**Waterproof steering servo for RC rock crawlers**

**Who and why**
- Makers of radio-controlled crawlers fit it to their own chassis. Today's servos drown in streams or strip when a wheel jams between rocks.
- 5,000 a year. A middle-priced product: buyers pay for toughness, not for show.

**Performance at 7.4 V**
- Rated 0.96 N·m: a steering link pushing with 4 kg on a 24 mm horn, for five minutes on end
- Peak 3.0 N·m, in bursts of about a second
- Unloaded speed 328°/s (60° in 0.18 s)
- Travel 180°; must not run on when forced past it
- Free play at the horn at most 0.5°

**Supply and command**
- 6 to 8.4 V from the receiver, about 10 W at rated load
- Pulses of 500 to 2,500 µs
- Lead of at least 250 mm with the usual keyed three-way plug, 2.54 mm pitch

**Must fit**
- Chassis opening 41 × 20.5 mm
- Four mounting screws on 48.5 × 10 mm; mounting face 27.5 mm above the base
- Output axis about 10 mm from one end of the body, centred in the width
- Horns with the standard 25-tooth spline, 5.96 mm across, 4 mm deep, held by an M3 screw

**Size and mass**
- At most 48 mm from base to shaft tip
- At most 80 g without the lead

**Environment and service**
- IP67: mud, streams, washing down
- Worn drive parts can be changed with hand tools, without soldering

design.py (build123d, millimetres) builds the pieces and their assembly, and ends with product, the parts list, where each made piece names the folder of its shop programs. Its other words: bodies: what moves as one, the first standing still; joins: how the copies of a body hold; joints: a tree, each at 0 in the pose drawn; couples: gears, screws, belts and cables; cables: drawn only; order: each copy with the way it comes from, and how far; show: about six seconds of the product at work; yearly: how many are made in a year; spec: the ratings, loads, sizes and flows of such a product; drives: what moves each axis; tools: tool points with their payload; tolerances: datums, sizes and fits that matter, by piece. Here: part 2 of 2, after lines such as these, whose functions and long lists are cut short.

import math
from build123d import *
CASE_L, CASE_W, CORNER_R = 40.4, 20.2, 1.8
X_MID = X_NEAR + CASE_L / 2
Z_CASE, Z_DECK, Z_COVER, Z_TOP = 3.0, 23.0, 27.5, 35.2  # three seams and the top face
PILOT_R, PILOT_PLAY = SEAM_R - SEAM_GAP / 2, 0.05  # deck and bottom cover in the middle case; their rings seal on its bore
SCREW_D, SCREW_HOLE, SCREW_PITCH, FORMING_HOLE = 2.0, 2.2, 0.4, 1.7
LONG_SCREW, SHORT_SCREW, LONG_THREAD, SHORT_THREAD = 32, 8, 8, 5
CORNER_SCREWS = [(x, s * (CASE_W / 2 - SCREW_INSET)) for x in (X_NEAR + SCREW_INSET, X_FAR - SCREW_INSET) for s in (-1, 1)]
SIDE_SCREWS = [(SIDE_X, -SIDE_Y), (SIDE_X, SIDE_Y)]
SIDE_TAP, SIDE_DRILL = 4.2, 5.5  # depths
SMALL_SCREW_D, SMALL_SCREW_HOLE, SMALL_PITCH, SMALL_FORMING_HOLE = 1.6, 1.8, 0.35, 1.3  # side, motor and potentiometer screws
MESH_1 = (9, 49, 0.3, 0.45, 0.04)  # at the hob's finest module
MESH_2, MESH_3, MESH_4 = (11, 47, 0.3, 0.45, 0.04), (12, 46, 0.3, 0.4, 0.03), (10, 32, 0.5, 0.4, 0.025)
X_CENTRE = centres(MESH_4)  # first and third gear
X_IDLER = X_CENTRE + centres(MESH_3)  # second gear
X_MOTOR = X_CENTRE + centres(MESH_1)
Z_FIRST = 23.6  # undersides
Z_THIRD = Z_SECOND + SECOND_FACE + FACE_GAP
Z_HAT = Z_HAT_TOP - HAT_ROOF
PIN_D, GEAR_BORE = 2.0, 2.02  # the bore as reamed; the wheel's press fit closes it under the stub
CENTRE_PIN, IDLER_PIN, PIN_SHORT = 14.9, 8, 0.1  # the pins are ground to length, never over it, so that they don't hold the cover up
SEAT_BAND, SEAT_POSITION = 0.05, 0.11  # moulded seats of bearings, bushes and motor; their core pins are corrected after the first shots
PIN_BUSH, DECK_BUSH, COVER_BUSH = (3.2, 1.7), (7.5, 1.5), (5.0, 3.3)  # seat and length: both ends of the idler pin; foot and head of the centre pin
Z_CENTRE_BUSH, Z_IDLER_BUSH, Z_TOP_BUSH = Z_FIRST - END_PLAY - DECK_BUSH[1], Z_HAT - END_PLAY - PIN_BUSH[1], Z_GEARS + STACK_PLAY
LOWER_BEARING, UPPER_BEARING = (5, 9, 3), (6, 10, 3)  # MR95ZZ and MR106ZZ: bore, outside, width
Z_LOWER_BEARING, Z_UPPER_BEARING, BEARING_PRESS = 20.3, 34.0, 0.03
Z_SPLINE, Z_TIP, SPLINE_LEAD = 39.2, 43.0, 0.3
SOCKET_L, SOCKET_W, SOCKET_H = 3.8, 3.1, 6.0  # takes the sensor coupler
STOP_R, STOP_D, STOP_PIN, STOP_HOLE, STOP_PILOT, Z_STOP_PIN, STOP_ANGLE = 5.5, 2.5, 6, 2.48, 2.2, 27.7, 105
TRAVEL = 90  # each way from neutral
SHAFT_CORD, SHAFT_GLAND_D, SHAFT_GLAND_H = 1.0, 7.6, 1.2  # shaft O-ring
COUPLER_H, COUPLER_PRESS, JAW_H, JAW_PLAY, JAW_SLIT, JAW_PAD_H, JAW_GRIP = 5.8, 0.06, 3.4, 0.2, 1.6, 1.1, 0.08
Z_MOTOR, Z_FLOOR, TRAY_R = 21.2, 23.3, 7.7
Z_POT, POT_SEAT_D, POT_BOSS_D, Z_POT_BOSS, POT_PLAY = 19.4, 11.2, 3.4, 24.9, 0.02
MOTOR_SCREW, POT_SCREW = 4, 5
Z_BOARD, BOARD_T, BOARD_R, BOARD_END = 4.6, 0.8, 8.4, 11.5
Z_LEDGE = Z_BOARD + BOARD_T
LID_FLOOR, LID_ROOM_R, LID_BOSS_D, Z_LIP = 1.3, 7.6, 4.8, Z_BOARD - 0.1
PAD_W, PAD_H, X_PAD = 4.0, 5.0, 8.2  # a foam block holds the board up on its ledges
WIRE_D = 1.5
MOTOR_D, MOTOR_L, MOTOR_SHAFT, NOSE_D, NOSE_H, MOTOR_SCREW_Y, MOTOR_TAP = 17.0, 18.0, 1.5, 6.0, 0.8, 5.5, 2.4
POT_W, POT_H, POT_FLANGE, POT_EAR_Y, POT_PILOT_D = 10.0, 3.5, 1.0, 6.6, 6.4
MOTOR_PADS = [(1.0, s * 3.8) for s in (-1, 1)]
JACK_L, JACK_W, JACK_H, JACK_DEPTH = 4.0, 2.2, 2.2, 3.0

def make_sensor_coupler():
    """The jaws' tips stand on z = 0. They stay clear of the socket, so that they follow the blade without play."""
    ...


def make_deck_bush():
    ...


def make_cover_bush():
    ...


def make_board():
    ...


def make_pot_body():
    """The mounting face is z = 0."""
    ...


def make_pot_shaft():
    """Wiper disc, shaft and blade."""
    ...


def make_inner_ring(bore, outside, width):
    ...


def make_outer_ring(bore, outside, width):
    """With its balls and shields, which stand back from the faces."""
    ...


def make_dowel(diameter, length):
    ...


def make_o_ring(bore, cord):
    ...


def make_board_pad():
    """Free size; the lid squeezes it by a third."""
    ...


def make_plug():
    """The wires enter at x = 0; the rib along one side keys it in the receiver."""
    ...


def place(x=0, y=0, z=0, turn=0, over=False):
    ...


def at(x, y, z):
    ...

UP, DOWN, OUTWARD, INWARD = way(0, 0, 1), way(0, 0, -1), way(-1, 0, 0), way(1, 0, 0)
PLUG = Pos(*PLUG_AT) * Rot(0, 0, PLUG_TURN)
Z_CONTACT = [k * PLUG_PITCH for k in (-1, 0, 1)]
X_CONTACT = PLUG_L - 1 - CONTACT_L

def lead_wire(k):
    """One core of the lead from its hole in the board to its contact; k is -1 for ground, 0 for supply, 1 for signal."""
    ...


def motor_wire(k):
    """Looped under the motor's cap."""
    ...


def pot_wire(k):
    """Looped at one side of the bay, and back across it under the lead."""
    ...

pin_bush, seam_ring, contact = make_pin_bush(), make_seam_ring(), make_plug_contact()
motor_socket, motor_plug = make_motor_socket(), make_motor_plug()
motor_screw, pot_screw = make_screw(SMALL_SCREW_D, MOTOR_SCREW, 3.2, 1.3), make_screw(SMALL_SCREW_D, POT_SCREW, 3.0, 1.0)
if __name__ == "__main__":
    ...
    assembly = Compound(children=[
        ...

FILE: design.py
        place(z=Z_LOWER_BEARING + SOCKET_H - COUPLER_H) * make_sensor_coupler(),  # Sensor coupler-1
        place(-STOP_R, 0, Z_STOP_PIN) * make_dowel(STOP_D, STOP_PIN),  # Stop pin-1
        place(X_CENTRE, 0, Z_CENTRE_BUSH) * make_dowel(PIN_D, CENTRE_PIN),  # Centre pin-1
        place(X_IDLER, 0, Z_IDLER_BUSH) * make_dowel(PIN_D, IDLER_PIN),  # Idler pin-1
        place(X_IDLER, 0, Z_IDLER_BUSH) * pin_bush,  # Pin bush-1
        place(X_IDLER, 0, Z_TOP_BUSH + PIN_BUSH[1], over=True) * pin_bush,  # Pin bush-2
        place(X_CENTRE, 0, Z_CENTRE_BUSH) * make_deck_bush(),  # Deck bush-1
        place(X_CENTRE, 0, Z_TOP_BUSH + COVER_BUSH[1], over=True) * make_cover_bush(),  # Cover bush-1
        place(z=Z_LOWER_BEARING) * make_inner_ring(*LOWER_BEARING),  # Lower bearing inner ring-1
        place(z=Z_LOWER_BEARING) * make_outer_ring(*LOWER_BEARING),  # Lower bearing outer ring-1
        place(z=Z_UPPER_BEARING) * make_inner_ring(*UPPER_BEARING),  # Upper bearing inner ring-1
        place(z=Z_UPPER_BEARING) * make_outer_ring(*UPPER_BEARING),  # Upper bearing outer ring-1
        place(z=Z_UPPER_BEARING + UPPER_BEARING[2] + SHAFT_GLAND_H / 2) * make_o_ring(UPPER_BEARING[0], SHAFT_CORD),  # Shaft O-ring-1
        place(z=Z_POT) * make_pot_body(),  # Potentiometer body-1
        place(z=Z_POT) * make_pot_shaft(),  # Potentiometer shaft-1
        *[place(0, s * POT_EAR_Y, Z_POT - POT_FLANGE, over=True) * pot_screw for s in (-1, 1)],  # Potentiometer screw
        place(z=Z_BOARD) * make_board(),  # Board-1
        *[place(x, y, Z_BOARD) * motor_socket for x, y in MOTOR_PADS],  # Motor socket
        *[place(x + JACK_L / 2, y, Z_BOARD - JACK_H / 2) * motor_plug for x, y in MOTOR_PADS],  # Motor plug
        place(X_PAD, 0, (LID_FLOOR + Z_BOARD) / 2) * make_board_pad(),  # Board pad-1
        PLUG * make_plug(),  # Plug-1
        *[PLUG * Pos(X_CONTACT, 0, z) * contact for z in Z_CONTACT],  # Plug contact
    ])


def copies(name, first, last=None):
    return [f"{name}-{k}" for k in range(first, (last or first) + 1)]


def put(names, side=None, travel=0):
    return {"put": names.split(", ") if isinstance(names, str) else names, **({"from": side, "travel": travel} if side else {})}


def thread(male, diameter, pitch, length, x=0, y=0, z=0):
    return {"male": male, "d": diameter, "pitch": pitch, "from": [x, y, z], "to": [x, y, z - length]}


def made(folder, material, finish):
    return {"folder": folder, "material": material, "finish": finish}


def hinge(name, x, z, **more):
    return {"name": name, "type": "hinge", "on": "case", "moves": name, "at": at(x, 0, z), "axis": UP, **more}


def gear_seats(z_face, *seats):
    """A moulding's seats, each (x, z, diameter), are held about their drawn size; the centre pin's is placed from the bearing's."""
    bearing, centre, *others = ({"at": [x, 0, z + 0.5], "d": diameter, "size": [-SEAT_BAND, SEAT_BAND]} for x, z, diameter in seats)
    return {"datums": [[X_MID, CASE_W / 2 - 0.5, z_face], bearing["at"], [*CORNER_SCREWS[2], z_face + 1]],
            "features": [bearing, {**centre, "position": SEAT_POSITION}, *others]}


def couple(follows, drive, mesh, pinion, wheel):
    return {"follows": follows, "drive": drive, "ratio": -mesh[1] / mesh[0], "between": [pinion, wheel]}


MOTOR = "coreless DC motor 17 x 18, knurled 1.5 mm shaft, 7.4 V, 1.9 ohm, 15600 rpm, 15 mNm and 3.8 A at stall"
POT = "rotary potentiometer 5 kohm linear, 270 degrees, 10 mm, flange mount, blade shaft"
LOWER, UPPER = "ball bearing MR95ZZ 5x9x3", "ball bearing MR106ZZ 6x10x3"
SERVO_PLUG = "servo plug for DC power and signal, 3-way, 2.54 mm, keyed, with crimp contacts, 8.4 V, 3 A, 5 A peak"
MOTOR_PLUG = "single-way plug and board socket for DC power, insulated 1 mm pin, gold-plated, 8.4 V, 5 A"
NYLON, ACETAL, GEAR_STEEL, BRASS = "PA6-GF30", "acetal (POM)", "case-hardening steel 16MnCr5", "brass C360"
HORN_R = 24  # the user's horn

product = {
    "name": "Waterproof standard-size crawler servo",
    "yearly": 5000,
    "pieces": {
        "Middle case": {**made("middle_case", "aluminium 6063-T6", "#2c2c2e anodised aluminium"), "threads": [thread(False, SMALL_SCREW_D, SMALL_PITCH, SIDE_TAP, x, y, Z_LEDGE + SIDE_TAP) for x, y in SIDE_SCREWS]},
        "Gear deck": made("gear_deck", NYLON, "#1e1e20 plastic"),
        "Top cover": made("top_cover", NYLON, "#303032 plastic"),
        "Bottom cover": made("bottom_cover", NYLON, "#303032 plastic"),
        "Gland": made("gland", "aluminium 6061-T6", "#0a9fe0 anodised aluminium"),
        "Cable seal": made("cable_seal", "rubber NBR", "black rubber"),
        "Motor pinion": made("motor_pinion", BRASS, "brass"),
        "First wheel": made("first_wheel", BRASS, "brass"),
        "First pinion": made("first_pinion", GEAR_STEEL, "blackened steel"),
        "Second wheel": made("second_wheel", GEAR_STEEL, "blackened steel"),
        "Second pinion": made("second_pinion", GEAR_STEEL, "blackened steel"),
        "Third wheel": made("third_wheel", GEAR_STEEL, "blackened steel"),
        "Third pinion": made("third_pinion", GEAR_STEEL, "blackened steel"),
        "Output gear": made("output_gear", GEAR_STEEL, "nickel"),
        "Sensor coupler": made("sensor_coupler", ACETAL, "white plastic"),
        "Pin bush": made("pin_bush", BRASS, "brass"),
        "Deck bush": made("deck_bush", BRASS, "brass"),
        "Cover bush": made("cover_bush", BRASS, "brass"),
        "Board": made("board", "FR4", "green plastic"),
        "Motor stator": {"bought": MOTOR, "material": "steel", "finish": "nickel", "grams": 16, "threads": [thread(False, SMALL_SCREW_D, SMALL_PITCH, MOTOR_TAP, 0, s * MOTOR_SCREW_Y) for s in (-1, 1)]},
        "Motor rotor": {"bought": MOTOR, "material": "steel", "finish": "copper", "grams": 3},
        "Potentiometer body": {"bought": POT, "material": "PBT-GF30", "finish": "black plastic", "grams": 0.9},
        "Potentiometer shaft": {"bought": POT, "material": "brass", "finish": "brass", "grams": 0.4},
        "Lower bearing inner ring": {"bought": LOWER, "material": "stainless steel", "finish": "steel", "grams": 0.2},
        "Lower bearing outer ring": {"bought": LOWER, "material": "stainless steel", "finish": "steel", "grams": 0.4},
        "Upper bearing inner ring": {"bought": UPPER, "material": "stainless steel", "finish": "steel", "grams": 0.2},
        "Upper bearing outer ring": {"bought": UPPER, "material": "stainless steel", "finish": "steel", "grams": 0.5},
        **{name: {"bought": f"dowel pin {diameter:g} {fit} x {length}, length 0/-{PIN_SHORT}, 60 HRC, ground", "material": "bearing steel 100Cr6", "finish": "steel"}
           for name, diameter, fit, length in (("Centre pin", PIN_D, "h6", CENTRE_PIN), ("Idler pin", PIN_D, "h6", IDLER_PIN), ("Stop pin", STOP_D, "m6", STOP_PIN))},
        "Long screw": {"bought": "thread-forming screw 2 x 32, part threaded, full 2.0 shank, pan head 3.5 x 0.8, cross recess, stainless", "material": "stainless steel 304", "finish": "stainless steel", "grams": 0.8, "threads": [thread(True, SCREW_D, -0.6, LONG_THREAD, z=LONG_THREAD - LONG_SCREW)]},
        "Short screw": {"bought": "machine screw M1.6 x 8, part threaded, with locking patch, pan head 3.5 x 0.8, cross recess, stainless", "material": "stainless steel 304", "finish": "stainless steel", "grams": 0.17, "threads": [thread(True, SMALL_SCREW_D, SMALL_PITCH, SHORT_THREAD, z=SHORT_THREAD - SHORT_SCREW)]},
        "Motor screw": {"bought": "ISO7045 M1.6x4"},  # set with thread locker
        "Potentiometer screw": {"bought": "thread-forming screw 1.6 x 5, pan head, cross recess", "material": "steel", "finish": "zinc steel", "grams": 0.12, "threads": [thread(True, SMALL_SCREW_D, -0.5, POT_SCREW)]},
        "Seam ring": {"bought": "O-ring 29 x 0.8 silicone 50 Shore A, stretched round an oval spigot", "material": "silicone", "finish": "red rubber", "grams": 0.05},
        "Screw O-ring": {"bought": "ORING 2x0.5", "material": "rubber NBR"},
        "Side O-ring": {"bought": "ORING 1.5x0.6", "material": "rubber NBR"},
        "Shaft O-ring": {"bought": "ORING 6x1", "material": "rubber NBR"},
        "Board pad": {"bought": "self-adhesive foam pad 4 x 4 x 5", "material": "foam", "finish": "black rubber", "grams": 0.01},
        "Plug": {"bought": SERVO_PLUG, "material": "PA6", "finish": "black plastic", "grams": 0.25},
        "Plug contact": {"bought": SERVO_PLUG, "material": "phosphor bronze", "finish": "gold", "grams": 0.1},
        "Motor socket": {"bought": MOTOR_PLUG, "material": "PA6", "finish": "black plastic", "grams": 0.05},
        "Motor plug": {"bought": MOTOR_PLUG, "material": "brass", "finish": "black plastic", "grams": 0.05},
    },
    "bodies": {
        "case": ["Middle case-1"],
        # The bearings' inner rings are a push fit on the journals.
        "output": ["Output gear-1", "Stop pin-1", "Sensor coupler-1", "Lower bearing inner ring-1", "Upper bearing inner ring-1", "Potentiometer shaft-1"],
        "third gear": ["Third wheel-1", "Third pinion-1"],
        "second gear": ["Second wheel-1", "Second pinion-1"],
        "first gear": ["First wheel-1", "First pinion-1"],
        "rotor": ["Motor rotor-1", "Motor pinion-1"],
    },
    "joins": [
        # Silicone sealant pots the parted cores in the seal's sleeve, and takes a pull on the lead
        ["Gland-1", "Middle case-1", "press"],
        ["Cable seal-1", "Middle case-1", "press"],
        *[[name, "Gear deck-1", "press"] for name in ("Deck bush-1", "Pin bush-1", "Lower bearing outer ring-1")],
        *[[name, "Top cover-1", "press"] for name in ("Cover bush-1", "Pin bush-2", "Upper bearing outer ring-1")],
        ["Sensor coupler-1", "Output gear-1", "press"],
        ["Stop pin-1", "Output gear-1", "press"],
        # The stub's teeth carry the torque; each wheel is shut in between its pinion's shoulder and the case. The bore is sized last, with the wheel on.
        *[[f"{gear} pinion-1", f"{gear} wheel-1", "press"] for gear in ("First", "Second", "Third")],
        ["Motor pinion-1", "Motor rotor-1", "press"],
        # Screws hold these two; the glue is a peelable silicone bead that shuts the gear room off from the board
        *[[name, "Gear deck-1", "glue"] for name in ("Motor stator-1", "Potentiometer body-1")],
        ["Board pad-1", "Bottom cover-1", "glue"],
        # The sockets are soldered to the board; the plugs are pushed in by hand
        *[[f"Motor socket-{k}", "Board-1", "glue"] for k in (1, 2)],
        *[[f"Motor plug-{k}", f"Motor socket-{k}", "press"] for k in (1, 2)],
    ],
    "tolerances": {
        "Gear deck": gear_seats(Z_DECK, (0, Z_LOWER_BEARING, LOWER_BEARING[1] - BEARING_PRESS), (X_CENTRE, Z_CENTRE_BUSH, DECK_BUSH[0]),
                                (X_IDLER, Z_IDLER_BUSH, PIN_BUSH[0]), (X_MOTOR, Z_MOTOR, NOSE_D + PILOT_PLAY)),
        "Top cover": gear_seats(Z_COVER, (0, Z_UPPER_BEARING, UPPER_BEARING[1] - BEARING_PRESS), (X_CENTRE, Z_TOP_BUSH, COVER_BUSH[0]), (X_IDLER, Z_TOP_BUSH, PIN_BUSH[0])),
    },
    "joints": [
        # The range is the controller's; the stop pin meets the cover at STOP_ANGLE each way.
        hinge("output", 0, Z_UPPER_BEARING + 1, range=[-TRAVEL, TRAVEL]),
        hinge("third gear", X_CENTRE, Z_THIRD + 3),
        hinge("second gear", X_IDLER, Z_HAT + 2),
        hinge("first gear", X_CENTRE, Z_FIRST + 1),
        hinge("rotor", X_MOTOR, Z_MOTOR),
    ],
    # Teeth, pins and the shaft O-ring run in grease
    "couples": [
        couple("third gear", "output", MESH_4, "Third pinion-1", "Output gear-1"),
        couple("second gear", "third gear", MESH_3, "Second pinion-1", "Third wheel-1"),
        couple("first gear", "second gear", MESH_2, "First pinion-1", "Second wheel-1"),
        couple("rotor", "first gear", MESH_1, "Motor pinion-1", "First wheel-1"),
    ],
    # 285.4:1: 15 mNm gives 3.0 Nm down to an efficiency of 0.70, and 15600 rpm gives 60 degrees in 0.18 s. The current limit holds the peak at 3.0 Nm.
    "drives": [{"joint": "output", "by": ["Motor stator-1", "Motor rotor-1"], "rated": 0.96, "peak": 3.0, "speed": 328, "brake": False}],
    # The load is the steering link's push on the user's horn, given as a weight
    "tools": [{"on": "Output gear-1", "at": at(0, HORN_R, Z_TIP), "payload_kg": 4}],
    # Supply rail: 6 to 8.4 V (7.4 V nominal) from the receiver, 1.3 A rated and 3.8 A at most, by the red and black 22 AWG cores to J1. The board bears 4.4 A, the bare motor at 8.4 V.
    # Logic rail: 3.3 V, 10 mA, from regulator U2, for controller U1, the potentiometer and the thermistor.
    # Motor: H-bridge Q1 to Q4 (over 10 A), two 26 AWG wires, plugged in at J2, where the red one's socket is marked. U1 works each gate by itself, the high ones through driver U3, with 1 us of dead time;
    #   between pulses both low sides conduct and brake the motor. In reset and under 5 V the low sides are off, so no leg can short the supply.
    # Angle sensor: potentiometer, three 30 AWG wires to J3; its wiper goes to U1's converter.
    # Current limit: shunt R6 trips U1's comparator pulse by pulse; it is set on the test stand to 3.0 Nm, at any supply.
    # Overload: U1 sums the winding's heat from the shunt and from thermistor R9 beside the motor, and folds the current back to keep it under 110 C
    #   (full torque for 2 s from cold). After 8 s of stall, or with the case at 70 C, it cuts the current to 0.75 A.
    # Command: pulses of 500 to 2500 us on the white core to U1. No holding brake and no stop button: the drive stops with its supply.
    "cables": [
        *[{"d": WIRE_D, "finish": colour, "through": lead_wire(k)} for k, colour in ((-1, "black plastic"), (0, "#d02a20 plastic"), (1, "white plastic"))],
        *[{"d": 0.9, "finish": colour, "through": motor_wire(k)} for k, colour in enumerate(("red plastic", "black plastic"))],
        *[{"d": 0.7, "finish": colour, "through": pot_wire(k)} for k, colour in enumerate(("red plastic", "yellow plastic", "green plastic"))],
    ],
    "order": [
        put("Middle case-1"),
        # Gland and seal are threaded on the lead first; 28 mm of its three cores stay inside the wall
        put("Cable seal-1", OUTWARD, 6),
        put("Gland-1", OUTWARD, 6),
        {"group": "motor", "steps": [put("Motor stator-1, Motor rotor-1"), put("Motor pinion-1", UP, 5)]},
        {"group": "deck", "steps": [
            put("Gear deck-1"),
            put("Deck bush-1, Pin bush-1", UP, 12),
            put("Lower bearing outer ring-1, Lower bearing inner ring-1", UP, 10),
            put("@motor", DOWN, 8),
            put(copies("Motor screw", 1, 2), UP, 12),
            put("Potentiometer body-1, Potentiometer shaft-1", DOWN, 8),
            put(copies("Potentiometer screw", 1, 2), DOWN, 12),
            put("Seam ring-2", DOWN, 25),
        ]},
        put("@deck", UP, 25),
        put("Seam ring-3", UP, 20),
        {"group": "first gear", "steps": [put("First wheel-1"), put("First pinion-1", UP, 4)]},
        {"put": ["@first gear"], "path": [list(Vector(OUTWARD) * 1.4), list(Vector(UP) * 15)]},
        put("Centre pin-1, Idler pin-1", UP, 12),
        {"group": "output", "steps": [put("Output gear-1"), put("Stop pin-1", UP, 18), put("Sensor coupler-1", DOWN, 8)]},
        put("@output", UP, 18),
        {"group": "second gear", "steps": [put("Second wheel-1"), put("Second pinion-1", UP, 4)]},
        put("@second gear", UP, 20),
        {"group": "third gear", "steps": [put("Third wheel-1"), put("Third pinion-1", DOWN, 5)]},
        put("@third gear", UP, 20),
        {"group": "cover", "steps": [
            put("Top cover-1"),
            put("Cover bush-1, Pin bush-2", DOWN, 14),
            put("Shaft O-ring-1", DOWN, 14),
            put("Upper bearing outer ring-1, Upper bearing inner ring-1", DOWN, 14),
        ]},
        put("@cover", UP, 20),
        # The lead's and the potentiometer's wires are soldered with the board out of the case; their loops fold in behind it
        {"group": "board", "steps": [put("Board-1"), put(copies("Motor socket", 1, 2), DOWN, 4)]},
        put("@board", DOWN, 12),
        put(copies("Motor plug", 1, 2), INWARD, 4),
        {"group": "lid", "steps": [put("Bottom cover-1"), put("Seam ring-1", UP, 4), put("Board pad-1", UP, 6), put(copies("Screw O-ring", 1, 4) + copies("Side O-ring", 1, 2), DOWN, 4)]},
        put("@lid", DOWN, 6),
        put(copies("Short screw", 1, 2), DOWN, SHORT_SCREW + 4),
        put(copies("Long screw", 1, 4), DOWN, LONG_SCREW + 4),
        # The plug comes crimped on the lead
        put(["Plug-1", *copies("Plug contact", 1, 3)], [0, 0, 1], 20),
    ],
    "show": [
        {"move": {"output": TRAVEL}, "seconds": 1.2},
        {"move": {"output": -TRAVEL}, "seconds": 2.0},
        {"move": {"output": 35}, "seconds": 1.4},
        {"move": {"output": -20}, "seconds": 0.8},
        {"move": {"output": 0}, "seconds": 0.6},
    ],
    "spec": {"grams": 68, "volts": 7.4, "watts": 10, "ip": 67, "mates": [["Output gear-1", "M3"]], "loads": [{"joint": "output", "newton_metres": 3.0}]},
}
